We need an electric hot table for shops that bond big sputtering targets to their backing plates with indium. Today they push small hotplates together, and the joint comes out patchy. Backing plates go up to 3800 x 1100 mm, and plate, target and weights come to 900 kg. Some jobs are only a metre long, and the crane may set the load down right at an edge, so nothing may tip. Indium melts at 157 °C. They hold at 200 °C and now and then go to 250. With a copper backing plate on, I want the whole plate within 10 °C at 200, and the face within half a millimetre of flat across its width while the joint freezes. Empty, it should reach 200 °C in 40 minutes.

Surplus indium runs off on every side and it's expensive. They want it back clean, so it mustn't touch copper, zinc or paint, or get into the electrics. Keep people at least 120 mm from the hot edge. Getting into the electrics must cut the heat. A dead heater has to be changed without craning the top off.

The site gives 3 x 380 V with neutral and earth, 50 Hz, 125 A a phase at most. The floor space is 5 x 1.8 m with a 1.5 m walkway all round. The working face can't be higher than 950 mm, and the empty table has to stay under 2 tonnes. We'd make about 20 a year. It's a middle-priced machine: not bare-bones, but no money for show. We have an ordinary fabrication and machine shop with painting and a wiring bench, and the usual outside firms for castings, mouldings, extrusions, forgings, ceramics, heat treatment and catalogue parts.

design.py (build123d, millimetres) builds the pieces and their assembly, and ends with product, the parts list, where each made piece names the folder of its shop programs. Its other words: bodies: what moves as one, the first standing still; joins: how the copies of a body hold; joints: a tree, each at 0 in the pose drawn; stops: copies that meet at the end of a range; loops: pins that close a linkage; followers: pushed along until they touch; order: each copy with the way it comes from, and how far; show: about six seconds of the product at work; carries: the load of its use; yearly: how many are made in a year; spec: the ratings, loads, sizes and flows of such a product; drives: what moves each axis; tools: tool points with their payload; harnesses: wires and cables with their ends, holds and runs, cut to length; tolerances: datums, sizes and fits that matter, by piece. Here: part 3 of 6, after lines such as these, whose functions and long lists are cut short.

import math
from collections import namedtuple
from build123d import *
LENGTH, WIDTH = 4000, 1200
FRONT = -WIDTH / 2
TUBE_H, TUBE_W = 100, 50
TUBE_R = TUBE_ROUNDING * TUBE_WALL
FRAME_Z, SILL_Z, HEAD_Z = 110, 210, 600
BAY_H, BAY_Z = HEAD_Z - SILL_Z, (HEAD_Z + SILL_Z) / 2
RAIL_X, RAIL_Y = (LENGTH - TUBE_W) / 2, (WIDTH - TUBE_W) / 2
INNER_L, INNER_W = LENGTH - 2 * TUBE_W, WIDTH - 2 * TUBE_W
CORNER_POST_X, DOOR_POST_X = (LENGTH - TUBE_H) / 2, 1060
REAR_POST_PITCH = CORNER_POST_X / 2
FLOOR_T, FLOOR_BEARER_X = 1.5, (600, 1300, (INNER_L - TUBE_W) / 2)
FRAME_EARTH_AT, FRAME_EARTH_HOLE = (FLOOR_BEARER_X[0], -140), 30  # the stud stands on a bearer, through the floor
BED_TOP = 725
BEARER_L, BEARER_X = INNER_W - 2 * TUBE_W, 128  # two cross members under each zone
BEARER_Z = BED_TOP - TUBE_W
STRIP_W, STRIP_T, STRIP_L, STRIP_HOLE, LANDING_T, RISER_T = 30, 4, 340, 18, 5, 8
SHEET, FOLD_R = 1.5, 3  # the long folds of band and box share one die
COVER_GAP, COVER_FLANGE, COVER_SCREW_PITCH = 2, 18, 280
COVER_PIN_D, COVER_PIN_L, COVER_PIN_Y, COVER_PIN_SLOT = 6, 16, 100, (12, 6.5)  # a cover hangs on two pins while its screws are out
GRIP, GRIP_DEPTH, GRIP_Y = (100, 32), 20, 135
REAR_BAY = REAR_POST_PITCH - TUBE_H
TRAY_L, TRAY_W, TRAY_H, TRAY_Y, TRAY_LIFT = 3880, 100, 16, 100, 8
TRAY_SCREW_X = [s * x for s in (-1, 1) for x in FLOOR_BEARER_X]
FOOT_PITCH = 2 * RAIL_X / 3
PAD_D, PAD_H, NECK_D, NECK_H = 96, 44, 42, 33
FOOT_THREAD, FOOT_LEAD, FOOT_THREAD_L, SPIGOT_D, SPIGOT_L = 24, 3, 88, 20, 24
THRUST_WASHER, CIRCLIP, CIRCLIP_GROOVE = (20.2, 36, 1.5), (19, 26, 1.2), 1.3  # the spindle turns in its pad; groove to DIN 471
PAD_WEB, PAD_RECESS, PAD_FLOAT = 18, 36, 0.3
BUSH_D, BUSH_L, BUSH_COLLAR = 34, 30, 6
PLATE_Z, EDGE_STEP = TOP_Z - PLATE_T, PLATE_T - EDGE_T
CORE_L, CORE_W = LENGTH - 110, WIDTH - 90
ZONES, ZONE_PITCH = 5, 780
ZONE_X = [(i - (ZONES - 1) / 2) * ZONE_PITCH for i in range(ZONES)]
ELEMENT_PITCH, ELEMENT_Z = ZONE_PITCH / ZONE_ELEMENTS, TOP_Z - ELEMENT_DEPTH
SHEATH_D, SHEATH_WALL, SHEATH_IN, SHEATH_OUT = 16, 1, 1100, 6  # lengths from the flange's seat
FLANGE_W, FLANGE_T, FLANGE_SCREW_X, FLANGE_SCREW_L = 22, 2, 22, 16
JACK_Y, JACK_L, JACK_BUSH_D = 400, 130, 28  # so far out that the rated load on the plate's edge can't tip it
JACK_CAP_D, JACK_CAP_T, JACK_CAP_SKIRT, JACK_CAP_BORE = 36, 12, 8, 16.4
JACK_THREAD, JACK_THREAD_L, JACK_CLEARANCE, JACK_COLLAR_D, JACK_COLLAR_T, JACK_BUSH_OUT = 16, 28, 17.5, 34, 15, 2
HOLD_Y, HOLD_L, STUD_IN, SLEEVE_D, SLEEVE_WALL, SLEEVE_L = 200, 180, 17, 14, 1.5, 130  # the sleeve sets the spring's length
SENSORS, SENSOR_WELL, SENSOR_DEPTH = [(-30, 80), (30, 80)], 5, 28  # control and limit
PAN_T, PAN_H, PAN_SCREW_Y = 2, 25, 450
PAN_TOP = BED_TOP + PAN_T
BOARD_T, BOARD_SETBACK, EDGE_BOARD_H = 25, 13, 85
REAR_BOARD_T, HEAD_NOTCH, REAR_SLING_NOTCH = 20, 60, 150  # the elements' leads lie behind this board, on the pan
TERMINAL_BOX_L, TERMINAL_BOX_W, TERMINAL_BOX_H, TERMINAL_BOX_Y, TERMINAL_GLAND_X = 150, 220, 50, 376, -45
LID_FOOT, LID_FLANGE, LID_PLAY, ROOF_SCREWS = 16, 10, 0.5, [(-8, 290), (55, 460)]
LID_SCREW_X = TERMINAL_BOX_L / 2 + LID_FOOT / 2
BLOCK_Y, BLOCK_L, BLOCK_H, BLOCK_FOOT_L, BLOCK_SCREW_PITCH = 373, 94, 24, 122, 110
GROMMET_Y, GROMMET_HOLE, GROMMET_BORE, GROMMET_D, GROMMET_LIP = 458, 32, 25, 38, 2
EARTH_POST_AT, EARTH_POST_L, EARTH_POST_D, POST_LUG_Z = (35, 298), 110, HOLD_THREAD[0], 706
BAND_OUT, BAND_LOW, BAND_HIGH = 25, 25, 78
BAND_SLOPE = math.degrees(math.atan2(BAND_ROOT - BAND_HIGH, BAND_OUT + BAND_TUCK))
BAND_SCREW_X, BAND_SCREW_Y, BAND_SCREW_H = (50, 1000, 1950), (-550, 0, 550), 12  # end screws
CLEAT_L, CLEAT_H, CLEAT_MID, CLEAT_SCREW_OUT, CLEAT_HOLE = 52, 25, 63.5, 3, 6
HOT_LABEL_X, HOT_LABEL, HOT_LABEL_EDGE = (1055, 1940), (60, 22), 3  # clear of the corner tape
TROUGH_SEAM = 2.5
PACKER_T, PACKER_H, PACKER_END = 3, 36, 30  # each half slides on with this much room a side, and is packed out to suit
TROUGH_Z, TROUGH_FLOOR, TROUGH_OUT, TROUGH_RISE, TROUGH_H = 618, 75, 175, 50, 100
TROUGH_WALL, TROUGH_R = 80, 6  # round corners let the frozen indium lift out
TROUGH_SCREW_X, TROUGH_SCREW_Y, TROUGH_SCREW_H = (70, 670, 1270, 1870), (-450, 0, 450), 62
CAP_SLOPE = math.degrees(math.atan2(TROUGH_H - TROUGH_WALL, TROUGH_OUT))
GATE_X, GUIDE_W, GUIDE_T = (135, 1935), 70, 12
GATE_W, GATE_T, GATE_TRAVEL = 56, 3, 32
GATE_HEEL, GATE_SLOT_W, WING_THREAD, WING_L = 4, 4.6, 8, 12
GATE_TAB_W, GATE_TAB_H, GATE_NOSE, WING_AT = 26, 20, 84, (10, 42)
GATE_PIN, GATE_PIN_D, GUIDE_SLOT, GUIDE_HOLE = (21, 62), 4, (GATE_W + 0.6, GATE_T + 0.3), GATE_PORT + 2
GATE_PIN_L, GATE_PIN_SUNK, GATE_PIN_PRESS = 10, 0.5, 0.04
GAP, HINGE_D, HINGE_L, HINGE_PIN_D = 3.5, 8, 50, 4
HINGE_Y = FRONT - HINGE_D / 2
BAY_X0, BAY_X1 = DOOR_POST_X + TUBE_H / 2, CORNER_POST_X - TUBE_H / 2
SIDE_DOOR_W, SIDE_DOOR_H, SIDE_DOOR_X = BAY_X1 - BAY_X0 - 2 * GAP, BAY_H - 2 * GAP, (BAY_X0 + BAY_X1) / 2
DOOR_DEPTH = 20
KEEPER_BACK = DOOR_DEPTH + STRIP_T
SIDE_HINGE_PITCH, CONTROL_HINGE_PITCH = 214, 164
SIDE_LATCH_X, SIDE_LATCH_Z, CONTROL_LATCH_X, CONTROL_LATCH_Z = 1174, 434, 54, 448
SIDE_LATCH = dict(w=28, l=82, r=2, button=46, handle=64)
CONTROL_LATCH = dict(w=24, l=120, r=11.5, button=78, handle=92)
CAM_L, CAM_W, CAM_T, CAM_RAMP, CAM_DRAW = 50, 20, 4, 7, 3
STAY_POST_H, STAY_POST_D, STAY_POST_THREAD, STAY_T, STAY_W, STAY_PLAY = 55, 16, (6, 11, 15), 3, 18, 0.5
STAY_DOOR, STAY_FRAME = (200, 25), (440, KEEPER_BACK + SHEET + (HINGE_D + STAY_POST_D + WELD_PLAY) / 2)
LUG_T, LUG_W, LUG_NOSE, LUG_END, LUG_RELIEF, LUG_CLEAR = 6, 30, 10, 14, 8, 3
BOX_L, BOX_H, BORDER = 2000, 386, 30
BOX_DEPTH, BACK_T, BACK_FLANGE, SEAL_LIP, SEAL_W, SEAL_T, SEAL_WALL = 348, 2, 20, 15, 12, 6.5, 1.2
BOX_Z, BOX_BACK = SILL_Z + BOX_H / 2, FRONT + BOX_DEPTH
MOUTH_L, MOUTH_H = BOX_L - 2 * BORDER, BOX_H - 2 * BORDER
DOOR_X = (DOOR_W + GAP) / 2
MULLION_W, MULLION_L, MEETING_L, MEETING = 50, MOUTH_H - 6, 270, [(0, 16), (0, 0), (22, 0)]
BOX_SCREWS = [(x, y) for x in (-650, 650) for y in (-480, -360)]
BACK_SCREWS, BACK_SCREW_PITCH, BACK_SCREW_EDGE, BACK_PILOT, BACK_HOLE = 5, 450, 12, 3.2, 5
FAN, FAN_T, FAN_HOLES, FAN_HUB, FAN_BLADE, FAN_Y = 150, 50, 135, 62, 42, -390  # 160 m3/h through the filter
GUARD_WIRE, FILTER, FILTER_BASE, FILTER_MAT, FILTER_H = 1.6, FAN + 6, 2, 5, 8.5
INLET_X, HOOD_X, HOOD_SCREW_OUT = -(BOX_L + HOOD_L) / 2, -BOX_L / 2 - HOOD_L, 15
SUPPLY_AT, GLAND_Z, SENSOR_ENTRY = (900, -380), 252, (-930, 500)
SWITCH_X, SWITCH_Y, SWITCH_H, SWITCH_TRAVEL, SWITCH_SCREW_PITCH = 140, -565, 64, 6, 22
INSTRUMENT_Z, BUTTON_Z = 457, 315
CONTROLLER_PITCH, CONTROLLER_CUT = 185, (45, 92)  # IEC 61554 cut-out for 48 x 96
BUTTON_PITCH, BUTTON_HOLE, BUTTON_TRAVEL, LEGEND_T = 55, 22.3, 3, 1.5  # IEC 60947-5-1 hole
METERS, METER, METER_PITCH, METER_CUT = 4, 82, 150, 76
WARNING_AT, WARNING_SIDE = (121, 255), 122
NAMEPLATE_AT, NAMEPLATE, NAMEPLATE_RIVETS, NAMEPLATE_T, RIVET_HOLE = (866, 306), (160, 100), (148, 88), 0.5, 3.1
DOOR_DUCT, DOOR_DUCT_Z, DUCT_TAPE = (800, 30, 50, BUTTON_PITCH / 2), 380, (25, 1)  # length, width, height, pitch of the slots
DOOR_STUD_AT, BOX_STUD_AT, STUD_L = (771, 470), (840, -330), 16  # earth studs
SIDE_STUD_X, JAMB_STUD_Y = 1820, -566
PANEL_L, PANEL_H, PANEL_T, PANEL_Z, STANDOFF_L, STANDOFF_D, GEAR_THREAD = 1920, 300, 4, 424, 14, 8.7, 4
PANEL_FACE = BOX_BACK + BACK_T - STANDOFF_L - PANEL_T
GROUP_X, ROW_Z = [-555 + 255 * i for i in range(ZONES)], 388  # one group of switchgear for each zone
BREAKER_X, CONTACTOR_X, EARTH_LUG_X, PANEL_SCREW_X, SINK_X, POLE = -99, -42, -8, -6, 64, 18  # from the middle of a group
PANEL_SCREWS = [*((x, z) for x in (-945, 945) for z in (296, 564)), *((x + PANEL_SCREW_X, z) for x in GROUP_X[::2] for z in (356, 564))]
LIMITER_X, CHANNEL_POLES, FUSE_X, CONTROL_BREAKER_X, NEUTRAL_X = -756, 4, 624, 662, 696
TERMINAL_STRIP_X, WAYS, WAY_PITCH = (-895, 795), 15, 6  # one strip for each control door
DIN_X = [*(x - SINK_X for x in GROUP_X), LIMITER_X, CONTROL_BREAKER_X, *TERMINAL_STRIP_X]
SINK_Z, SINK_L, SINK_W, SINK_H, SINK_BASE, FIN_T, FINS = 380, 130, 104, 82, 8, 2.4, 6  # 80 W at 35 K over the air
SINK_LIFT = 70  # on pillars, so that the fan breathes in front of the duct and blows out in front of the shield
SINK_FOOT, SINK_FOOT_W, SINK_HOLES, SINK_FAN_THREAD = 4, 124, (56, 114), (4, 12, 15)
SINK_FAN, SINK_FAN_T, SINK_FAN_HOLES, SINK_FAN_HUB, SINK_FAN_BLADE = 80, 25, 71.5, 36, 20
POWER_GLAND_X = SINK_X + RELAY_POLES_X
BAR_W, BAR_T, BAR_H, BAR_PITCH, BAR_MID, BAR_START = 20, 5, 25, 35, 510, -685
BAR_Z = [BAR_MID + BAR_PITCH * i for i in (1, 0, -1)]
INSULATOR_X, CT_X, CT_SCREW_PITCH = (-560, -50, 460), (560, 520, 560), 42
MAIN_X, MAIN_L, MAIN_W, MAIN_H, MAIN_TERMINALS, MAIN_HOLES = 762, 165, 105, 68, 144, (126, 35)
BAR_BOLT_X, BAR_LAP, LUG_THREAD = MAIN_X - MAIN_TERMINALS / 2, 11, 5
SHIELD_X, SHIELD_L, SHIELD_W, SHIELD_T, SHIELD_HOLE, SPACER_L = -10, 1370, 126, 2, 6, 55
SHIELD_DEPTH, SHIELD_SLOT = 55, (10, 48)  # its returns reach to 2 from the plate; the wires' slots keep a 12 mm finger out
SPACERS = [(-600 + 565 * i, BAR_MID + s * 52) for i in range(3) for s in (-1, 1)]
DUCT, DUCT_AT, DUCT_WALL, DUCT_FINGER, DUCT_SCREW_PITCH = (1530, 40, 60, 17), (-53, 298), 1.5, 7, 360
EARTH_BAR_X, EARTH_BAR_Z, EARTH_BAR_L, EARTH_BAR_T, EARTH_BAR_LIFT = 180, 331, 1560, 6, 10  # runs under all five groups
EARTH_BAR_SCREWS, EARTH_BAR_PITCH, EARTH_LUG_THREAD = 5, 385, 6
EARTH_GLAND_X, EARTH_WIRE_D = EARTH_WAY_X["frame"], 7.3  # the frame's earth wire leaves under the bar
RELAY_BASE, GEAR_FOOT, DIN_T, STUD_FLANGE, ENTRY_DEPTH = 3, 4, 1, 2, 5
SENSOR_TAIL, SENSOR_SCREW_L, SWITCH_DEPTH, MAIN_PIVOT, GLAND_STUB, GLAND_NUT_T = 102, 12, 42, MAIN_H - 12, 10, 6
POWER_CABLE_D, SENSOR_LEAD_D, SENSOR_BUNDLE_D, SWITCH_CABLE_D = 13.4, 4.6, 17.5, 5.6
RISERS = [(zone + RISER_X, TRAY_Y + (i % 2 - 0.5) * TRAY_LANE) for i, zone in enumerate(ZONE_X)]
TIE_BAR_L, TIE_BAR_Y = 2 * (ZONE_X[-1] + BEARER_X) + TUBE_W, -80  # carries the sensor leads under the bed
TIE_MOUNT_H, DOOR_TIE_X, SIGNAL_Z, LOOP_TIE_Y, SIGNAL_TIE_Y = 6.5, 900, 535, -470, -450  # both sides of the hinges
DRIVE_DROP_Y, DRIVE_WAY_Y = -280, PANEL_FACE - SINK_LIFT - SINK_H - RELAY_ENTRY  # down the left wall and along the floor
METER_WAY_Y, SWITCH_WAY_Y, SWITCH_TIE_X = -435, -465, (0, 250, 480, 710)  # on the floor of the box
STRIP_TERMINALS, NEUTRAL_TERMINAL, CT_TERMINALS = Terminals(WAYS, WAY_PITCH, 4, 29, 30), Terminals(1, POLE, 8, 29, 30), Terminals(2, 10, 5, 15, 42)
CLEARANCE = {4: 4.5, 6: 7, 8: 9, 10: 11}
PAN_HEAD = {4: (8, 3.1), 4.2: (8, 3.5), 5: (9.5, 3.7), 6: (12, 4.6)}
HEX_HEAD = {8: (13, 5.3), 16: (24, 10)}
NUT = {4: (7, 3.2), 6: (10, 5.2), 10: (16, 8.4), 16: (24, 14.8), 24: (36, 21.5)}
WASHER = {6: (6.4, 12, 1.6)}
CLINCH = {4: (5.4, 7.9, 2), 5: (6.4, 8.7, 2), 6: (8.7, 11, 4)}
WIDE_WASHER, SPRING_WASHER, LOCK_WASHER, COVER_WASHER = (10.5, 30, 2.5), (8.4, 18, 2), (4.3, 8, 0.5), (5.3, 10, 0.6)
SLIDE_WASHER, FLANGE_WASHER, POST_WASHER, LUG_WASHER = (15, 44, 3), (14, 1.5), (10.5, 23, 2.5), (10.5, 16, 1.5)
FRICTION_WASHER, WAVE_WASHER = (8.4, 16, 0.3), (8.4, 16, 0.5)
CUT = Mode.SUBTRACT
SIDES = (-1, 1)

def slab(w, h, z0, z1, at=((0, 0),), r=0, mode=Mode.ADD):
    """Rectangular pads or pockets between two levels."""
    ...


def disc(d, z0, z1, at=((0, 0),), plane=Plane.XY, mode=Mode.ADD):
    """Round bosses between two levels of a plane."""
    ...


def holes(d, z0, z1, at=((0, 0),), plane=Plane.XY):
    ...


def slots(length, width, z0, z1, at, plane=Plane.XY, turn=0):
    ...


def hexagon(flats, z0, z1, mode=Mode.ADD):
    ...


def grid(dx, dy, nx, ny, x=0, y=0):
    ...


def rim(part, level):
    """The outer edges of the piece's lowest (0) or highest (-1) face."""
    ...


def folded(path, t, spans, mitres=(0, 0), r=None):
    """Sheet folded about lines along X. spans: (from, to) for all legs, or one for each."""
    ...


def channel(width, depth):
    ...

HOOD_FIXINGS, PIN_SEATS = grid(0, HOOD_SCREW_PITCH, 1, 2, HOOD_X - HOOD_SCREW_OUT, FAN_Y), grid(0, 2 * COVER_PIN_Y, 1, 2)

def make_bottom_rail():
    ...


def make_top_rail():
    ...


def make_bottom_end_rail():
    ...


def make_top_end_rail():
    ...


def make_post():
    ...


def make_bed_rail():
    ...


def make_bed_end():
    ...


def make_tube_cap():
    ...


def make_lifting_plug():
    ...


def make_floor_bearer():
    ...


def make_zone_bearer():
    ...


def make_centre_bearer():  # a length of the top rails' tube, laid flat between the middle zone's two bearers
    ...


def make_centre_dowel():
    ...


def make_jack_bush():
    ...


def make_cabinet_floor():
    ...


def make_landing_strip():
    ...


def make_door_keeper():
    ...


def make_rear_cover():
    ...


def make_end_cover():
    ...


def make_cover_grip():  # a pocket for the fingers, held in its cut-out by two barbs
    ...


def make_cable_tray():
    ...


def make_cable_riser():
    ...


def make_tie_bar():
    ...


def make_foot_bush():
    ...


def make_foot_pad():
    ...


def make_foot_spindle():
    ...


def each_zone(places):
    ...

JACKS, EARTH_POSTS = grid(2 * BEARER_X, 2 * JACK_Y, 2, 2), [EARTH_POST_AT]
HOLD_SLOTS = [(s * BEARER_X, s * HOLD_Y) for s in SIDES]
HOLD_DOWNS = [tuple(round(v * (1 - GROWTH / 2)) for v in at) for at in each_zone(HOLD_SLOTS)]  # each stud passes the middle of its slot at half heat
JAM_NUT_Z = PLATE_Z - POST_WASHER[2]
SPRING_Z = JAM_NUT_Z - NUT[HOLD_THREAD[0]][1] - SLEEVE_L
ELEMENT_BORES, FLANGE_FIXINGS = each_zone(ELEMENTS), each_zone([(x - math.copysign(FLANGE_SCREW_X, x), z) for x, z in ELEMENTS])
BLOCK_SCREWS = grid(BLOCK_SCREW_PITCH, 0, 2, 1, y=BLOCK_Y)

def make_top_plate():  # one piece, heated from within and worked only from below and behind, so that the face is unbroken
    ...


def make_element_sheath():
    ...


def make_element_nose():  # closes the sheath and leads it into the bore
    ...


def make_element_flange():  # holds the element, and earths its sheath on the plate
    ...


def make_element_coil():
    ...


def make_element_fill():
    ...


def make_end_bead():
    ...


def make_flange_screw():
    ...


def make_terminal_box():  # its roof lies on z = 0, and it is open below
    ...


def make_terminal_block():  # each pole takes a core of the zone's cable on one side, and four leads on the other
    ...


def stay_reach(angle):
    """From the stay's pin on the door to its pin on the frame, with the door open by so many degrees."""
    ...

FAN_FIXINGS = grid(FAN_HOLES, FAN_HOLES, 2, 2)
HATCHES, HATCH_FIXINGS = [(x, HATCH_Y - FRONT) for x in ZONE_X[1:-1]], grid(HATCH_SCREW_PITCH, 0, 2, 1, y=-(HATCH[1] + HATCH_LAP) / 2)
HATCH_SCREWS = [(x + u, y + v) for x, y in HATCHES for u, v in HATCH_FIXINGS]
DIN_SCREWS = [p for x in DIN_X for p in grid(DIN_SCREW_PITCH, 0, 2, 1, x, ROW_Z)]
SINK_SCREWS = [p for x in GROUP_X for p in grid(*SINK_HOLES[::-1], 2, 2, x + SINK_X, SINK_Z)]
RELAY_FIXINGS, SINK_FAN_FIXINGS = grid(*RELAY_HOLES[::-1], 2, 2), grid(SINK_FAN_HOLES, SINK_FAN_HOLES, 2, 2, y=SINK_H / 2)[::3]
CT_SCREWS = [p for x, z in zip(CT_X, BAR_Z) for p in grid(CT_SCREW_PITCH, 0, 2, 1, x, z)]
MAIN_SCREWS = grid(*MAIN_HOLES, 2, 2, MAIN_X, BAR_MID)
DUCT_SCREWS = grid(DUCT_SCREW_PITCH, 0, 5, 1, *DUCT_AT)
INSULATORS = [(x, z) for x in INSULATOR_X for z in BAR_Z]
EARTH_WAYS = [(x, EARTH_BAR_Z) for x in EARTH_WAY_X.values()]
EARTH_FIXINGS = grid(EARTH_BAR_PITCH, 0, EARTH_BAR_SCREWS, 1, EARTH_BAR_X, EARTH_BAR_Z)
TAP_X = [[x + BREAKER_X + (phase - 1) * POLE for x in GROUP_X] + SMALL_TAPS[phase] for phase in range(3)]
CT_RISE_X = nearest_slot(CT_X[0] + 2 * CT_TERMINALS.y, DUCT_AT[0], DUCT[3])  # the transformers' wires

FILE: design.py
def make_current_transformer():
    with BuildPart() as p:
        slab(52, 20, 0, GEAR_FOOT, r=2)
        slab(30, 44, 0, 50, r=3)
        slab(30, BAR_W + 1, BAR_H - 3, BAR_H + BAR_T + 3, mode=CUT)
        holes(CLEARANCE[4], 0, GEAR_FOOT, grid(CT_SCREW_PITCH, 0, 2, 1))
        holes(CT_TERMINALS.bore, 10, CT_TERMINALS.y, grid(CT_TERMINALS.pitch, 0, 2, 1, y=CT_TERMINALS.z), Plane.YZ)
        holes(CT_TERMINALS.bore, 47, 50, grid(0, CT_TERMINALS.pitch, 1, 2, x=8))
    return p.part


def make_earth_bar():
    with BuildPart() as p:
        slab(EARTH_BAR_L, BAR_W, 0, EARTH_BAR_T, [(EARTH_BAR_X, 0)])
        holes(CLEARANCE[4], 0, EARTH_BAR_T, [(x, 0) for x, _ in EARTH_FIXINGS])
        holes(EARTH_LUG_THREAD, 0, EARTH_BAR_T, [(x, 0) for x, _ in EARTH_WAYS])
    return p.part


def make_earth_spacer():
    return make_washer(4.3, 10, EARTH_BAR_LIFT)


def make_busbar_shield():  # a hood over the bars, with its face on z = 0; the main breaker closes its right end
    half, inner, (width, length) = SHIELD_L / 2, SHIELD_W / 2 - 2 * SHIELD_T, SHIELD_SLOT
    wires = [(x - SHIELD_X, -SHIELD_DEPTH) for x in (*sum(TAP_X, []), CT_RISE_X)]
    with BuildPart() as p:
        add(folded(channel(SHIELD_W, SHIELD_DEPTH), SHIELD_T, (2 * SHIELD_T - half, half)))
        add(folded([(0, 0), (half, 0), (half, SHIELD_DEPTH)], SHIELD_T, (-inner, inner)), rotation=(0, 0, 90))
        mirror(about=Plane.XY, mode=Mode.REPLACE)
        slots(2 * length, width, inner, SHIELD_W / 2, wires, Plane.XZ, 90)
        holes(SHIELD_HOLE, -SHIELD_T, 0, [(x - SHIELD_X, z - BAR_MID) for x, z in SPACERS])
    return p.part


def make_pillar(length):
    with BuildPart() as p:
        hexagon(8, 0, length)
        disc(4, -6, 0)
        holes(4, length - 10, length)
    return p.part


def make_duct(length, width, height, pitch):
    with BuildPart() as p:
        slab(length, width, 0, height - DUCT_WALL)
        slab(length, width - 2 * DUCT_WALL, DUCT_WALL, height, mode=CUT)
        slab(pitch - DUCT_FINGER, width, 8, height, grid(pitch, 0, 2 * int((length / 2 - 12) / pitch) + 1, 1), mode=CUT)
        if length > 4 * DUCT_SCREW_PITCH:
            slots(12, CLEARANCE[4], 0, DUCT_WALL, grid(DUCT_SCREW_PITCH, 0, 5, 1))
    return p.part


def make_duct_tape():  # lets the plastic duct grow on the steel door
    with BuildPart() as p:
        slab(DOOR_DUCT[0], DUCT_TAPE[0], -DUCT_TAPE[1], 0)
    return p.part


def make_duct_lid(length, width, height):
    with BuildPart() as p:
        slab(length, width + 2 * DUCT_WALL, height - 6, height)
        slab(length, width, height - 6, height - DUCT_WALL, mode=CUT)
    return p.part


# ======== Standard parts
def make_pan_screw(d, length):
    head, height = PAN_HEAD[d]
    with BuildPart() as p:
        disc(head, 0, height)
        fillet(rim(p, -1), height / 2)
        disc(d, -length, 0)
        slab(d, d / 5, height / 2, height, mode=CUT)
        slab(d / 5, d, height / 2, height, mode=CUT)
    return p.part


def make_bolt(d, length):
    with BuildPart() as p:
        hexagon(HEX_HEAD[d][0], 0, HEX_HEAD[d][1])
        disc(d, -length, 0)
        chamfer(rim(p, 0), 0.6)
    return p.part


def make_nut(d):
    with BuildPart() as p:
        hexagon(NUT[d][0], 0, NUT[d][1])
        holes(d, 0, NUT[d][1])
    return p.part


def make_washer(bore, d, t):
    with BuildPart() as p:
        disc(d, 0, t)
        holes(bore, 0, t)
    return p.part


def make_circlip():
    with BuildPart() as p:
        add(make_washer(*CIRCLIP))
        slab(CIRCLIP[1], 3, 0, CIRCLIP[2], [(CIRCLIP[1] / 2, 0)], mode=CUT)
    return p.part


def make_rod(d, z0, z1):
    with BuildPart() as p:
        disc(d, z0, z1)
    return p.part


def make_clinch_nut(d):
    shank, body, height = CLINCH[d]
    with BuildPart() as p:
        disc(body, 0, height)
        disc(shank, -0.9, 0)
        holes(d, -0.9, height)
    return p.part


def make_earth_stud():
    with BuildPart() as p:
        disc(12, 0, STUD_FLANGE)
        disc(EARTH_LUG_THREAD, STUD_FLANGE, STUD_L)
    return p.part


def make_rivet():
    grip = SHEET + NAMEPLATE_T
    with BuildPart() as p:
        with BuildSketch(Plane.XZ):
            with BuildLine():
                Polyline((2.6, 0), (1.5, 0), (1.5, -grip), (2.6, -grip))
                RadiusArc((2.6, -grip), (0, -grip - 1.8), 2.8)
                Line((0, -grip - 1.8), (0, 1.8))
                RadiusArc((0, 1.8), (2.6, 0), 2.8)
            make_face()
        revolve(axis=Axis.Z)
    return p.part


# ======== Where each copy stands
def front(x, z, y=FRONT):
    """A place whose z points to the front and whose y points up."""
    return Pos(x, y, z) * Rot(90, 0, 0)


def rear(x, z, y):
    return Pos(x, y, z) * Rot(-90, 0, 0)


def below(x, y, z):
    return Pos(x, y, z) * Rot(180, 0, 0)


def on_panel(places, height=0):
    return [front(x, z, PANEL_FACE - height) for x, z in places]


def in_row(offset, z=ROW_Z, height=0):
    return on_panel([(x + offset, z) for x in GROUP_X], height)


def on_door(x, z, height=0):
    return rear(x, z, FRONT + SHEET + height)


def on_wall(side, y, z):
    """A place inside an end of the control box, whose x is upright."""
    return Pos(side * (BOX_L / 2 - SHEET), y, z) * Rot(0, -90 * side, 0)


def on_floor(x, y):
    return Pos(x, y, SILL_Z + SHEET)


def in_zones(places, z, way=Pos):
    return [way(x, y, z) for x, y in each_zone(places)]


# The frame's four faces, each with y pointing outward: front, rear; left, right.
LONG_FACES = [Pos(0, s * WIDTH / 2) * Rot(0, 0, 90 - 90 * s) for s in SIDES]
END_FACES = [Pos(s * LENGTH / 2, 0) * Rot(0, 0, -90 * s) for s in SIDES]


def rail_ends(length, y, z):
    """The four ends of a pair of long rails, pointing outward."""
    return [Pos(s * length / 2, k * y, z + TUBE_H / 2) * Rot(0, 90 * s, 0) for s in SIDES for k in SIDES]


def round_frame(xs, ys, z, out, way=rear, long_faces=LONG_FACES):
    """Fasteners on all four faces, pointing outward."""
    return ([face * way(s * x, z, out) for face in long_faces for s in SIDES for x in xs]
            + [face * way(y, z, out) for face in END_FACES for y in ys])


ACROSS = Rot(0, 0, 90)
FEET = grid(FOOT_PITCH, 2 * RAIL_Y, 4, 2)
POSTS = [(s * x, -RAIL_Y) for s in SIDES for x in (CORNER_POST_X, DOOR_POST_X)] + grid(REAR_POST_PITCH, 0, 5, 1, y=RAIL_Y)
COVERS = ([(LONG_FACES[1] * front(x, BAY_Z, SHEET - TUBE_R), REAR_BAY) for x, _ in grid(REAR_POST_PITCH, 0, 4, 1)]
          + [(face * front(0, BAY_Z, SHEET - TUBE_R), INNER_W) for face in END_FACES])
COVER_EDGES = [at * Rot(0, 0, turn) * below(bay / 2 - STRIP_HOLE, 0, 0) for at, bay in COVERS for turn in (180, 0)]
COVER_FIXINGS = [at * Pos(0, s * COVER_SCREW_PITCH / 2) for at in COVER_EDGES for s in SIDES]
GATES = [face * Pos(s * x, 0, TROUGH_Z) for face in LONG_FACES for s in SIDES for x in GATE_X]
CLEAT_SCREWS = ((LENGTH / 2 + CLEAT_SCREW_OUT,), [s * (WIDTH / 2 + CLEAT_SCREW_OUT) for s in SIDES], BED_TOP + CLEAT_MID)
HEATERS = [rear(x, ELEMENT_Z, CORE_W / 2) * Rot(0, 0, 180 * (screw < x)) for (x, _), (screw, _) in zip(ELEMENT_BORES, FLANGE_FIXINGS)]
TERMINAL_BOXES, ROOF_Z, LID_Z = [(0, TERMINAL_BOX_Y)], BED_TOP - SHEET, BED_TOP - TERMINAL_BOX_H - SHEET
HEATER_GLANDS = [front(x + TERMINAL_GLAND_X, BED_TOP - TERMINAL_BOX_H / 2, TERMINAL_BOX_Y - TERMINAL_BOX_W / 2) for x in ZONE_X]
TROUGH_FACES = [face * Pos(0, PACKER_T) for face in LONG_FACES]
# Doors: name, side of the hinge, x of the jamb, middle height, pitch of the hinges, level that the stay's post stands on.
DOORS = [("left door", -1, BAY_X1, BAY_Z, SIDE_HINGE_PITCH, SILL_Z), ("right door", 1, BAY_X1, BAY_Z, SIDE_HINGE_PITCH, SILL_Z),
         ("controller door", -1, MOUTH_L / 2, BOX_Z, CONTROL_HINGE_PITCH, SILL_Z + SHEET),
         ("meter door", 1, MOUTH_L / 2, BOX_Z, CONTROL_HINGE_PITCH, SILL_Z + SHEET)]
HINGES = [(Pos(s * (jamb - GAP / 2), HINGE_Y, z + k * pitch / 2), s) for _, s, jamb, z, pitch, _ in DOORS for k in SIDES]
HINGE_LEAVES = [at * Rot(0, 90 + 90 * s, 0) for at, s in HINGES]
STAY_PINS, STAY_POSTS = ([Pos(s * (jamb - GAP / 2 - u), HINGE_Y + v, level + STAY_POST_H) for _, s, jamb, _, _, level in DOORS]
                         for u, v in (STAY_DOOR, STAY_FRAME))
STAY_LUGS = [at * Pos(0, 0, -LUG_T / 2) * Rot(0, 90 + 90 * door[1], 0) for at, door in zip(STAY_PINS, DOORS)]
STAY_ANGLE = math.degrees(math.atan2(stay_reach(0).Y, stay_reach(0).X))
SIDE_LATCHES, CONTROL_LATCHES = [front(s * SIDE_LATCH_X, SIDE_LATCH_Z) for s in SIDES], [front(CONTROL_LATCH_X, CONTROL_LATCH_Z)]
CONTROLLERS = [front(*p) for p in grid(CONTROLLER_PITCH, 0, ZONES, 1, -DOOR_X, INSTRUMENT_Z)]
BUTTONS = [front(*p) for p in grid(BUTTON_PITCH, 0, 3 * ZONES, 1, -DOOR_X, BUTTON_Z)]
METER_PLACES, MASTER_STOP = [front(*p) for p in grid(METER_PITCH, 0, METERS, 1, DOOR_X, INSTRUMENT_Z)], [front(DOOR_X, BUTTON_Z)]
FANS = [Pos(s * (BOX_L / 2 - SHEET - FAN_T / 2) + FAN_T / 2, FAN_Y, BOX_Z) * Rot(0, -90, 0) for s in SIDES]  # both blow to the right
BOX_DECKS = [Pos(0, FRONT, SILL_Z), Pos(0, FRONT, SILL_Z + BOX_H) * Rot(0, 180, 0)]
BOX_SIDES = [Pos(s * BOX_L / 2, FRONT, BOX_Z) * Rot(0, -90 * s, 0) for s in SIDES]
GRILLES = [Pos(s * BOX_L / 2, FAN_Y, BOX_Z) * Rot(0, 90 * s, 0) for s in SIDES]
FAN_GUARDS = [at * below(0, 0, -SHEET - FAN_T) for at in GRILLES]
DOOR_DUCTS = [on_door(s * DOOR_X, DOOR_DUCT_Z, DUCT_TAPE[1]) for s in SIDES]
EARTH_STUDS = [*(on_door(s * DOOR_STUD_AT[0], DOOR_STUD_AT[1]) for s in SIDES), on_floor(*BOX_STUD_AT), Pos(*FRAME_EARTH_AT, SILL_Z - FLOOR_T),
               *(on_door(s * SIDE_STUD_X, DOOR_STUD_AT[1]) for s in SIDES),
               *(Pos(s * BAY_X1, JAMB_STUD_Y, DOOR_STUD_AT[1]) * Rot(0, -90 * s, 0) for s in SIDES)]
SIDE_DOOR_STUDS, JAMB_STUDS = (5, 6), (7, 8)
SINKS = [at * ACROSS for at in in_row(SINK_X, SINK_Z, SINK_LIFT)]
SWITCHES = [front(-s * SWITCH_X, SILL_Z + SHEET + SWITCH_H, SWITCH_Y + BACK_T) for s in SIDES]  # behind the meter door and the controller door
MAIN = on_panel([(MAIN_X, BAR_MID)])[0]
MAIN_THROW, SELECTOR_THROW = 40, 90

AT = {
    "Bottom rail": [Pos(0, s * RAIL_Y, FRAME_Z) for s in SIDES],
    "Top rail": [Pos(0, s * RAIL_Y, HEAD_Z) * Rot(0, 0, 90 + 90 * s) for s in SIDES],

    "Bottom end rail": [Pos(s * RAIL_X, 0, FRAME_Z) * ACROSS for s in SIDES],
    "Top end rail": [Pos(s * RAIL_X, 0, HEAD_Z) * Rot(0, 0, 90 * s) for s in SIDES],
    "Post": [Pos(x, y, BAY_Z) * Rot(0, 0, 180 * (y > 0)) * Pos(-TUBE_H / 2, 0) * Rot(0, 90, 0) for x, y in POSTS],
    "Bed rail": [Pos(0, s * (RAIL_Y - TUBE_W), BED_TOP - TUBE_H) for s in SIDES],
    "Bed end": [Pos(s * (RAIL_X - TUBE_W), 0, BED_TOP - TUBE_H) * ACROSS for s in SIDES],
    "Tube cap": rail_ends(LENGTH, RAIL_Y, FRAME_Z) + rail_ends(INNER_L, RAIL_Y - TUBE_W, BED_TOP - TUBE_H),
    "Lifting plug": rail_ends(LENGTH, RAIL_Y, HEAD_Z),
    "Floor bearer": [Pos(s * x, 0, SILL_Z - FLOOR_T - TUBE_W) * ACROSS for s in SIDES for x in FLOOR_BEARER_X],
    "Zone bearer": [Pos(x, 0, BEARER_Z) * Rot(0, 0, math.copysign(90, y)) for x, y in each_zone(HOLD_SLOTS)],
    "Centre bearer": [Pos(0, 0, BEARER_Z)],
    "Centre dowel": [Pos(0, 0, BEARER_Z)],
    "Jack bush": in_zones(JACKS, BEARER_Z),
    "Cabinet floor": [Pos(0, 0, SILL_Z - FLOOR_T)],
    "Landing strip": [at * Pos(0, 0, -SHEET) for at in COVER_EDGES],
    "Door keeper": [front(s * (BAY_X0 + STRIP_W / 2), BAY_Z, FRONT + DOOR_DEPTH) for s in SIDES],
    "Rear cover": [at for at, _ in COVERS[:4]],
    "End cover": [at for at, _ in COVERS[4:]],
    "Cover pin": [at * below(s * (bay / 2 - STRIP_HOLE), COVER_PIN_Y, SHEET + LANDING_T) for at, bay in COVERS for s in SIDES],
    "Cover grip": [at * Pos(0, GRIP_Y) for at, _ in COVERS],
    "Cover earth washer": COVER_FIXINGS[::4],
    "Cover screw": [at * Pos(0, 0, 0 if k % 4 else COVER_WASHER[2]) for k, at in enumerate(COVER_FIXINGS)],
    "Tray spacer": [Pos(x, TRAY_Y, SILL_Z) for x in TRAY_SCREW_X],
    "Cable tray": [Pos(0, TRAY_Y, SILL_Z + TRAY_LIFT)],
    "Tray screw": [Pos(x, TRAY_Y, SILL_Z + TRAY_LIFT + SHEET) for x in TRAY_SCREW_X],
    "Cable riser": [Pos(x - POWER_CABLE_D / 2 - RISER_T, y, BEARER_Z) * Rot(0, 90, 0) for x, y in RISERS],
    "Tie bar": [Pos(0, TIE_BAR_Y, BEARER_Z)],
    "Foot bush": [Pos(x, y, FRAME_Z) for x, y in FEET],
    "Foot pad": [Pos(x, y) for x, y in FEET],
    **dict.fromkeys(("Foot spindle", "Thrust washer"), [Pos(x, y, PAD_H) for x, y in FEET]),
    "Foot circlip": [Pos(x, y, PAD_H - PAD_WEB - PAD_FLOAT - CIRCLIP_GROOVE) for x, y in FEET],
    "Foot nut": [Pos(x, y, FRAME_Z - BUSH_COLLAR - NUT[FOOT_THREAD][1]) for x, y in FEET],

    "Top plate": [Pos(0, 0, PLATE_Z)],
    **dict.fromkeys(("Element sheath", "Element flange", "Element fill", "Element coil"), HEATERS),
    "Element nose": [at * below(0, 0, -SHEATH_IN) for at in HEATERS],
    "End bead": [at * Pos(0, 0, SHEATH_OUT) for at in HEATERS],
    "Flange screw": [at * Pos(FLANGE_SCREW_X, 0, FLANGE_T) for at in HEATERS],
    "Earth post": in_zones(EARTH_POSTS, PLATE_Z + STUD_IN),
    "Earth post washer": in_zones(EARTH_POSTS, PLATE_Z, below),
    "Earth post nut": in_zones(EARTH_POSTS, JAM_NUT_Z, below),
    "Earth back nut": in_zones(EARTH_POSTS, POST_LUG_Z),
    "Earth lug washer": in_zones(EARTH_POSTS, POST_LUG_Z, below),
    "Earth lug nut": in_zones(EARTH_POSTS, POST_LUG_Z - LUG_WASHER[2], below),
    "Terminal box": in_zones(TERMINAL_BOXES, BED_TOP),
    "Terminal block": in_zones([(0, BLOCK_Y)], ROOF_Z, below),
    "Roof screw": in_zones(ROOF_SCREWS, ROOF_Z, below),
    "Block screw": in_zones(BLOCK_SCREWS, ROOF_Z - GEAR_FOOT, below),
    "Lead grommet": in_zones([(0, GROMMET_Y)], BED_TOP),
    "Terminal lid": in_zones(TERMINAL_BOXES, LID_Z),
    "Lid screw": in_zones(grid(2 * LID_SCREW_X, 0, 2, 1, y=TERMINAL_BOX_Y), LID_Z, below),
    "Terminal gland": HEATER_GLANDS,
    "Terminal gland nut": [at * below(0, 0, -SHEET) for at in HEATER_GLANDS],
    "Jack screw": in_zones(JACKS, PLATE_Z - JACK_CAP_T - JACK_L, below),
    "Jack nut": in_zones(JACKS, BEARER_Z - JACK_BUSH_OUT, below),
    "Jack cap": in_zones(JACKS, PLATE_Z - JACK_CAP_T),
    "Hold-down stud": [Pos(x, y, PLATE_Z + STUD_IN) for x, y in HOLD_DOWNS],
    "Jam washer": [below(x, y, PLATE_Z) for x, y in HOLD_DOWNS],
    "Jam nut": [below(x, y, JAM_NUT_Z) for x, y in HOLD_DOWNS],
    "Slide washer": [below(x, y, BEARER_Z) for x, y in HOLD_DOWNS],
    **dict.fromkeys(("Hold-down sleeve", "Hold-down spring"), [Pos(x, y, SPRING_Z) for x, y in HOLD_DOWNS]),
    "Hold-down washer": [below(x, y, SPRING_Z) for x, y in HOLD_DOWNS],
    "Hold-down nut": [below(x, y, SPRING_Z - WIDE_WASHER[2]) for x, y in HOLD_DOWNS],
    "Thermocouple": in_zones(SENSORS, PLATE_Z),
    "Left pan": [Pos(ZONE_X[0], 0, BED_TOP)],
    "Middle pan": [Pos(x, 0, BED_TOP) for x in ZONE_X[1:-1]],
    "Right pan": [Pos(ZONE_X[-1], 0, BED_TOP)],
    "Pan screw": in_zones(grid(2 * BEARER_X, 2 * PAN_SCREW_Y, 2, 2), PAN_TOP),
    "Pan clinch nut": round_frame(BAND_SCREW_X, BAND_SCREW_Y, BED_TOP + BAND_SCREW_H, -PAN_T, front),
    "Lower insulation": in_zones([(0, 0)], PAN_TOP),
    "Upper insulation": in_zones([(0, 0)], PAN_TOP + BOARD_T),
    **{name: [face * front(0, PAN_TOP + EDGE_BOARD_H / 2, -BOARD_SETBACK - t / 2) * Rot(0, turn, 0) for turn in (0, 180)]
       for name, face, t in zip(("Front insulation", "Rear insulation"), LONG_FACES, (BOARD_T, REAR_BOARD_T))},
    "End insulation": [face * front(0, PAN_TOP + EDGE_BOARD_H / 2, -BOARD_SETBACK) for face in END_FACES],

    **dict.fromkeys(("Band left", "Band right", "Seam tape"), [face * Pos(0, 0, BED_TOP) for face in LONG_FACES]),
    "Band end": [face * Pos(0, 0, BED_TOP) for face in END_FACES],
    "Band screw": round_frame(BAND_SCREW_X, BAND_SCREW_Y, BED_TOP + BAND_SCREW_H, SHEET),
    "Band clinch nut": round_frame(*CLEAT_SCREWS, BAND_OUT - SHEET, front),
    "Corner cleat": [face * Pos(half + BAND_OUT + SHEET, BAND_OUT + SHEET, BED_TOP + CLEAT_MID) * Rot(0, 0, 180) * Rot(0, 90, 0)
                     for faces, half in ((LONG_FACES, LENGTH / 2), (END_FACES, WIDTH / 2)) for face in faces],
    "Cleat screw": round_frame(*CLEAT_SCREWS, BAND_OUT + SHEET),
    "Corner tape": [face * Pos(half, 0, BED_TOP) for faces, half in ((LONG_FACES, LENGTH / 2), (END_FACES, WIDTH / 2)) for face in faces],
    "Hot label": [Pos(s * x, FRONT - BAND_OUT, BED_TOP + BAND_HIGH) * Rot(BAND_SLOPE, 0, 0) * Pos(0, HOT_LABEL_EDGE) for s in SIDES for x in HOT_LABEL_X],
    **dict.fromkeys(("Trough left", "Trough right"), [face * Pos(0, 0, TROUGH_Z) for face in TROUGH_FACES]),
    "Trough end": [face * Pos(0, 0, TROUGH_Z) for face in END_FACES],
    "Trough cap": [face * Pos(s * (TROUGH_SEAM + SHEET / 2), 0, TROUGH_Z) for face in TROUGH_FACES for s in SIDES],
    "Drip strip": [face * Pos(0, 0, TROUGH_Z + TROUGH_WALL) * Rot(CAP_SLOPE, 0, 0) for face in TROUGH_FACES],
    "Side rim rod": [face * Pos(s * (LENGTH / 2 + TROUGH_OUT) / 2, 0, TROUGH_Z) for face in TROUGH_FACES for s in SIDES],
    "End rim rod": [face * Pos(0, 0, TROUGH_Z) for face in END_FACES],
    "Trough packer": [face * front(0, TROUGH_Z + TROUGH_SCREW_H, PACKER_T / 2) * Rot(0, turn, 0) for face in LONG_FACES for turn in (0, 180)],
    "Trough screw": round_frame(TROUGH_SCREW_X, TROUGH_SCREW_Y, TROUGH_Z + TROUGH_SCREW_H, SHEET, long_faces=TROUGH_FACES),
    "Gate guide": GATES,
    "Drain gate": GATES,
    "Gate pin": [at * Pos(*GATE_PIN, -GATE_PIN_L - GATE_PIN_SUNK) for at in GATES],
    "Wing screw": [at * below(*WING_AT, -GATE_T - WING_L) for at in GATES],

    "Side door left": [front(-SIDE_DOOR_X, BAY_Z)],
    "Side door right": [front(SIDE_DOOR_X, BAY_Z)],
    "Controller door": [front(-DOOR_X, BOX_Z)],
    "Meter door": [front(DOOR_X, BOX_Z)],
    "Meeting strip": [front(-GAP / 2 - 2 * SHEET, BOX_Z, FRONT + DOOR_DEPTH) * Rot(0, 0, -90)],
    **dict.fromkeys(("Hinge frame leaf", "Hinge door leaf"), HINGE_LEAVES[:4]),
    **dict.fromkeys(("Box hinge frame leaf", "Box hinge door leaf"), HINGE_LEAVES[4:]),
    "Hinge pin": [at for at, _ in HINGES],
    **dict.fromkeys(("Side latch housing", "Side latch clamp", "Side latch spindle", "Side latch handle"), SIDE_LATCHES),
    "Side latch button": [at * Pos(0, -SIDE_LATCH["button"]) for at in SIDE_LATCHES],
    "Side latch cam": [at * Pos(0, 0, -KEEPER_BACK) * Rot(0, 0, 90 + 90 * s) for at, s in zip(SIDE_LATCHES, SIDES)],
    **dict.fromkeys(("Centre latch housing", "Centre latch clamp", "Centre latch spindle", "Centre latch handle"), CONTROL_LATCHES),
    "Centre latch button": [at * Pos(0, -CONTROL_LATCH["button"]) for at in CONTROL_LATCHES],
    "Centre latch cam": [at * Pos(0, 0, -KEEPER_BACK) * Rot(0, 0, 180) for at in CONTROL_LATCHES],
    "Cam screw": [at * below(0, 0, -KEEPER_BACK - CAM_T) for at in SIDE_LATCHES + CONTROL_LATCHES],
    "Stay lug": STAY_LUGS[:2],
    "Stay post": STAY_POSTS[:2],
    "Box stay lug": STAY_LUGS[2:],
    "Box stay post": STAY_POSTS[2:],
    "Door stay": [at * Rot(0, 0, 90 + door[1] * (90 - STAY_ANGLE)) for at, door in zip(STAY_PINS, DOORS)],
    "Stay screw": STAY_PINS + STAY_POSTS,
    "Stay friction washer": [at * Pos(0, 0, STAY_T) for at in STAY_POSTS],
    "Stay wave washer": [at * Pos(0, 0, STAY_T + FRICTION_WASHER[2]) for at in STAY_POSTS],  # 1.6 high when free: the door stays where it is put
    "Warning plate": [front(*WARNING_AT)],
    "Nameplate": [front(*NAMEPLATE_AT)],
    "Nameplate rivet": [front(x, z, FRONT - NAMEPLATE_T) for x, z in grid(*NAMEPLATE_RIVETS, 2, 2, *NAMEPLATE_AT)],
    **dict.fromkeys(("Controller", "Controller keypad", "Controller clamp"), CONTROLLERS),
    **dict.fromkeys(("Stop button bezel", "Stop button cap", "Stop contact block"), BUTTONS[0::3]),
    **dict.fromkeys(("Start button bezel", "Start button cap", "Start contact block"), BUTTONS[1::3]),
    **dict.fromkeys(("Selector bezel", "Selector contact block"), BUTTONS[2::3]),
    "Selector knob": [at * Rot(0, 0, -SELECTOR_THROW / 2) for at in BUTTONS[2::3]],
    **dict.fromkeys(("Legend holder", "Legend card"), BUTTONS + MASTER_STOP),
    **dict.fromkeys(("Master stop bezel", "Master stop cap", "Master stop contact block"), MASTER_STOP),
    **dict.fromkeys(("Ammeter case", "Ammeter dial", "Ammeter glass", "Ammeter clamp"), METER_PLACES[:3]),
    **dict.fromkeys(("Voltmeter case", "Voltmeter dial", "Voltmeter glass", "Voltmeter clamp"), METER_PLACES[3:]),
    **dict.fromkeys(("Duct tape", "Door duct", "Door duct lid"), DOOR_DUCTS),
    "Door tie mount": [*(on_door(s * DOOR_TIE_X, DOOR_DUCT_Z) for s in SIDES), on_door(-DOOR_TIE_X, SIGNAL_Z),
                       *(on_door(*p) for p in grid(CONTROLLER_PITCH, 0, ZONES - 1, 1, -DOOR_X, SIGNAL_Z))],
    "Wall tie mount": [*(on_wall(s, LOOP_TIE_Y, DUCT_AT[1]) * ACROSS for s in SIDES), on_wall(-1, SIGNAL_TIE_Y, SENSOR_ENTRY[1]) * ACROSS,
                       on_wall(-1, DRIVE_DROP_Y, BOX_Z)],
    "Floor tie mount": [*(on_floor(x + BREAKER_X, DRIVE_WAY_Y) for x in (LIMITER_X, *GROUP_X[1:])),
                        *(on_floor(x, SWITCH_WAY_Y) for x in SWITCH_TIE_X), on_floor(SUPPLY_AT[0], METER_WAY_Y)],
    "Earth stud": EARTH_STUDS,
    "Earth washer": [at * Pos(0, 0, STUD_FLANGE) for at in EARTH_STUDS],
    "Earth nut": [at * Pos(0, 0, STUD_FLANGE + WASHER[6][2]) for at in EARTH_STUDS],

    "Box bottom": BOX_DECKS[:1],
    "Box top": BOX_DECKS[1:],
    "Hatch clinch nut": [BOX_DECKS[1] * below(x, y, 0) for x, y in HATCH_SCREWS],
    "Jack hatch": [BOX_DECKS[1] * Pos(x, y, SHEET) for x, y in HATCHES],
    "Hatch screw": [BOX_DECKS[1] * Pos(x, y, 2 * SHEET) for x, y in HATCH_SCREWS],
    "Long rebate": BOX_DECKS,
    **dict.fromkeys(("Box side", "Side rebate"), BOX_SIDES),
    "Box back": [front(0, BOX_Z, BOX_BACK)],
    "Back screw": [rear(x, z, BOX_BACK + BACK_T) for x, z in grid(BACK_SCREW_PITCH, BOX_H - 2 * BACK_SCREW_EDGE, BACK_SCREWS, 2, y=BOX_Z)],
    "Box clinch nut": [Pos(x, y, SILL_Z + SHEET) for x, y in BOX_SCREWS],
    "Box screw": [below(x, y, SILL_Z - FLOOR_T) for x, y in BOX_SCREWS],
    "Mullion": [front(0, BOX_Z, FRONT + DOOR_DEPTH)],
    "Door seal": [front(s * MULLION_W / 2, BOX_Z, FRONT + KEEPER_BACK) * Rot(0, 0, 90 - 90 * s) for s in SIDES],
    "Switch bracket": [Pos(at.position.X, SWITCH_Y, SILL_Z + SHEET) for at in SWITCHES],
    **dict.fromkeys(("Door switch", "Door switch plunger"), SWITCHES),
    "Switch screw": [at * Pos(s * SWITCH_SCREW_PITCH / 2, 0, BACK_T) for at in SWITCHES for s in SIDES],
    **dict.fromkeys(("Fan frame", "Fan rotor"), FANS),
    "Fan screw": [at * Pos(*p, under) for at, under in zip(GRILLES, (FILTER_BASE, 0)) for p in FAN_FIXINGS],
    "Fan guard": FAN_GUARDS,
    "Guard screw": [at * Pos(*p, GUARD_WIRE) for at in FAN_GUARDS for p in FAN_FIXINGS],
    **dict.fromkeys(("Filter frame", "Filter mat", "Filter cover"), GRILLES[:1]),
    "Inlet hood": [Pos(HOOD_X, FAN_Y, SILL_Z) * ACROSS * Rot(90, 0, 0)],
    "Hood clinch nut": [below(x, y, SILL_Z - FLOOR_T) for x, y in HOOD_FIXINGS],
    "Hood screw": [on_floor(x, y) for x, y in HOOD_FIXINGS],
    "Supply gland": [below(*SUPPLY_AT, SILL_Z)],
    "Gland boss": [Pos(*SUPPLY_AT, SILL_Z + SHEET)],
    "Power gland": [rear(x + POWER_GLAND_X, GLAND_Z, BOX_BACK + BACK_T) for x in GROUP_X],
    "Power gland nut": [front(x + POWER_GLAND_X, GLAND_Z, BOX_BACK) for x in GROUP_X],
    "Sensor gland": [rear(*SENSOR_ENTRY, BOX_BACK + BACK_T)],
    "Sensor gland nut": [front(*SENSOR_ENTRY, BOX_BACK)],
    "Earth gland": [rear(EARTH_GLAND_X, GLAND_Z, BOX_BACK + BACK_T)],
    "Earth gland nut": [front(EARTH_GLAND_X, GLAND_Z, BOX_BACK)],
    "Standoff": [front(x, z, BOX_BACK + BACK_T) for x, z in PANEL_SCREWS],
    "Mounting plate": on_panel([(0, PANEL_Z)]),
    "Mounting plate screw": on_panel(PANEL_SCREWS),
    "DIN rail": on_panel([(x, ROW_Z) for x in DIN_X]),
    "Zone breaker": in_row(BREAKER_X),
    "Contactor": in_row(CONTACTOR_X),
    "Limiter": on_panel([(LIMITER_X, ROW_Z)]),
    "Sink pillar": on_panel(SINK_SCREWS),
    "Heat sink": SINKS,
    **dict.fromkeys(("Sink fan frame", "Sink fan rotor"), [at * Pos(-SINK_L / 2, 0, SINK_H / 2) * Rot(0, -90, 0) for at in SINKS]),
    "Sink fan screw": [at * Pos(-SINK_L / 2 - SINK_FAN_T, *p) * Rot(0, -90, 0) for at in SINKS for p in SINK_FAN_FIXINGS],
    "Solid-state relay": in_row(SINK_X, SINK_Z, SINK_LIFT + SINK_H),
    "Relay screw": [at * Pos(*p, SINK_H + RELAY_BASE) for at in SINKS for p in RELAY_FIXINGS],
    "Control terminals": [front(x, ROW_Z, PANEL_FACE) * Rot(0, 0, 90 + 90 * s) for x, s in zip(TERMINAL_STRIP_X, SIDES)],
    "Control breaker": on_panel([(CONTROL_BREAKER_X, ROW_Z)]),
    "Fuse holder": on_panel([(FUSE_X, ROW_Z)]),
    "Neutral terminal": on_panel([(NEUTRAL_X, ROW_Z)]),
    **dict.fromkeys(("Main breaker", "Terminal shroud"), [MAIN]),
    "Main breaker toggle": [MAIN * Pos(0, 0, MAIN_PIVOT) * Rot(0, MAIN_THROW / 2, 0)],
    "Main terminal washer": on_panel([(BAR_BOLT_X, z) for z in BAR_Z], BAR_H + BAR_T),
    "Main terminal bolt": on_panel([(BAR_BOLT_X, z) for z in BAR_Z], BAR_H + BAR_T + SPRING_WASHER[2]),
    **{f"Busbar L{phase + 1}": on_panel([(0, z)], BAR_H) for phase, z in enumerate(BAR_Z)},
    "Busbar insulator": on_panel(INSULATORS),
    "Insulator screw": [rear(x, z, PANEL_FACE + PANEL_T) for x, z in INSULATORS],
    "Busbar screw": on_panel(INSULATORS, BAR_H + BAR_T),
    "Lug screw": on_panel([(x, z) for xs, z in zip(TAP_X, BAR_Z) for x in xs], BAR_H + BAR_T),
    "Earth lug screw": on_panel(EARTH_WAYS, EARTH_BAR_LIFT + EARTH_BAR_T),
    "Current transformer": on_panel(zip(CT_X, BAR_Z)),
    "Earth bar spacer": on_panel(EARTH_FIXINGS),
    "Earth bar": on_panel([(0, EARTH_BAR_Z)], EARTH_BAR_LIFT),
    "Earth bar washer": on_panel(EARTH_FIXINGS, EARTH_BAR_LIFT + EARTH_BAR_T),
    "Earth bar screw": on_panel(EARTH_FIXINGS, EARTH_BAR_LIFT + EARTH_BAR_T + LOCK_WASHER[2]),
    "Shield spacer": on_panel(SPACERS),
    "Busbar shield": on_panel([(SHIELD_X, BAR_MID)], SPACER_L + SHIELD_T),
    "Shield screw": on_panel(SPACERS, SPACER_L + SHIELD_T),
    **dict.fromkeys(("Wiring duct", "Wiring duct lid"), on_panel([DUCT_AT])),
    "Rail lock washer": on_panel(DIN_SCREWS, DIN_T),
    "Gear screw": (on_panel(DIN_SCREWS, DIN_T + LOCK_WASHER[2]) + on_panel(SINK_SCREWS, SINK_LIFT + SINK_FOOT)
                   + on_panel(CT_SCREWS + MAIN_SCREWS, GEAR_FOOT) + on_panel(DUCT_SCREWS, DUCT_WALL)),
}


def placed(name, piece):
    return [at * piece for at in AT[name]]


if __name__ == "__main__":
    assembly = Compound(children=[
        *placed("Bottom rail", make_bottom_rail()),  # Bottom rail
        *placed("Top rail", make_top_rail()),  # Top rail
        *placed("Bottom end rail", make_bottom_end_rail()),  # Bottom end rail
        *placed("Top end rail", make_top_end_rail()),  # Top end rail
        *placed("Post", make_post()),  # Post
        *placed("Bed rail", make_bed_rail()),  # Bed rail
        *placed("Bed end", make_bed_end()),  # Bed end
        *placed("Tube cap", make_tube_cap()),  # Tube cap
        *placed("Lifting plug", make_lifting_plug()),  # Lifting plug
        *placed("Floor bearer", make_floor_bearer()),  # Floor bearer
        *placed("Zone bearer", make_zone_bearer()),  # Zone bearer
        *placed("Centre bearer", make_centre_bearer()),  # Centre bearer
        *placed("Centre dowel", make_centre_dowel()),  # Centre dowel
        *placed("Jack bush", make_jack_bush()),  # Jack bush
        *placed("Cabinet floor", make_cabinet_floor()),  # Cabinet floor
        *placed("Landing strip", make_landing_strip()),  # Landing strip
        *placed("Door keeper", make_door_keeper()),  # Door keeper
        *placed("Rear cover", make_rear_cover()),  # Rear cover
        *placed("End cover", make_end_cover()),  # End cover

        *placed("Cover pin", make_rod(COVER_PIN_D, 0, COVER_PIN_L)),  # Cover pin
        *placed("Cover grip", make_cover_grip()),  # Cover grip
        *placed("Cover earth washer", make_washer(*COVER_WASHER)),  # Cover earth washer
        *placed("Cover screw", make_pan_screw(5, 8)),  # Cover screw
        *placed("Tray spacer", make_washer(6.4, 16, TRAY_LIFT)),  # Tray spacer
        *placed("Cable tray", make_cable_tray()),  # Cable tray
        *placed("Tray screw", make_pan_screw(6, 20)),  # Tray screw
        *placed("Cable riser", make_cable_riser()),  # Cable riser
        *placed("Tie bar", make_tie_bar()),  # Tie bar
        *placed("Foot bush", make_foot_bush()),  # Foot bush
        *placed("Foot pad", make_foot_pad()),  # Foot pad
        *placed("Foot spindle", make_foot_spindle()),  # Foot spindle
        *placed("Thrust washer", make_washer(*THRUST_WASHER)),  # Thrust washer
        *placed("Foot circlip", make_circlip()),  # Foot circlip
        *placed("Foot nut", make_nut(FOOT_THREAD)),  # Foot nut
        *placed("Top plate", make_top_plate()),  # Top plate
        *placed("Element sheath", make_element_sheath()),  # Element sheath
        *placed("Element fill", make_element_fill()),  # Element fill
        *placed("Element coil", make_element_coil()),  # Element coil
        *placed("Element nose", make_element_nose()),  # Element nose
        *placed("Element flange", make_element_flange()),  # Element flange
        *placed("End bead", make_end_bead()),  # End bead
        *placed("Flange screw", make_flange_screw()),  # Flange screw
        *placed("Earth post", make_rod(EARTH_POST_D, -EARTH_POST_L, 0)),  # Earth post
        *placed("Earth post washer", make_washer(*POST_WASHER)),  # Earth post washer
        *placed("Earth post nut", make_nut(EARTH_POST_D)),  # Earth post nut
        *placed("Earth back nut", make_nut(EARTH_POST_D)),  # Earth back nut
        *placed("Earth lug washer", make_washer(*LUG_WASHER)),  # Earth lug washer
        *placed("Earth lug nut", make_nut(EARTH_POST_D)),  # Earth lug nut
        *placed("Terminal box", make_terminal_box()),  # Terminal box
        *placed("Terminal block", make_terminal_block()),  # Terminal block
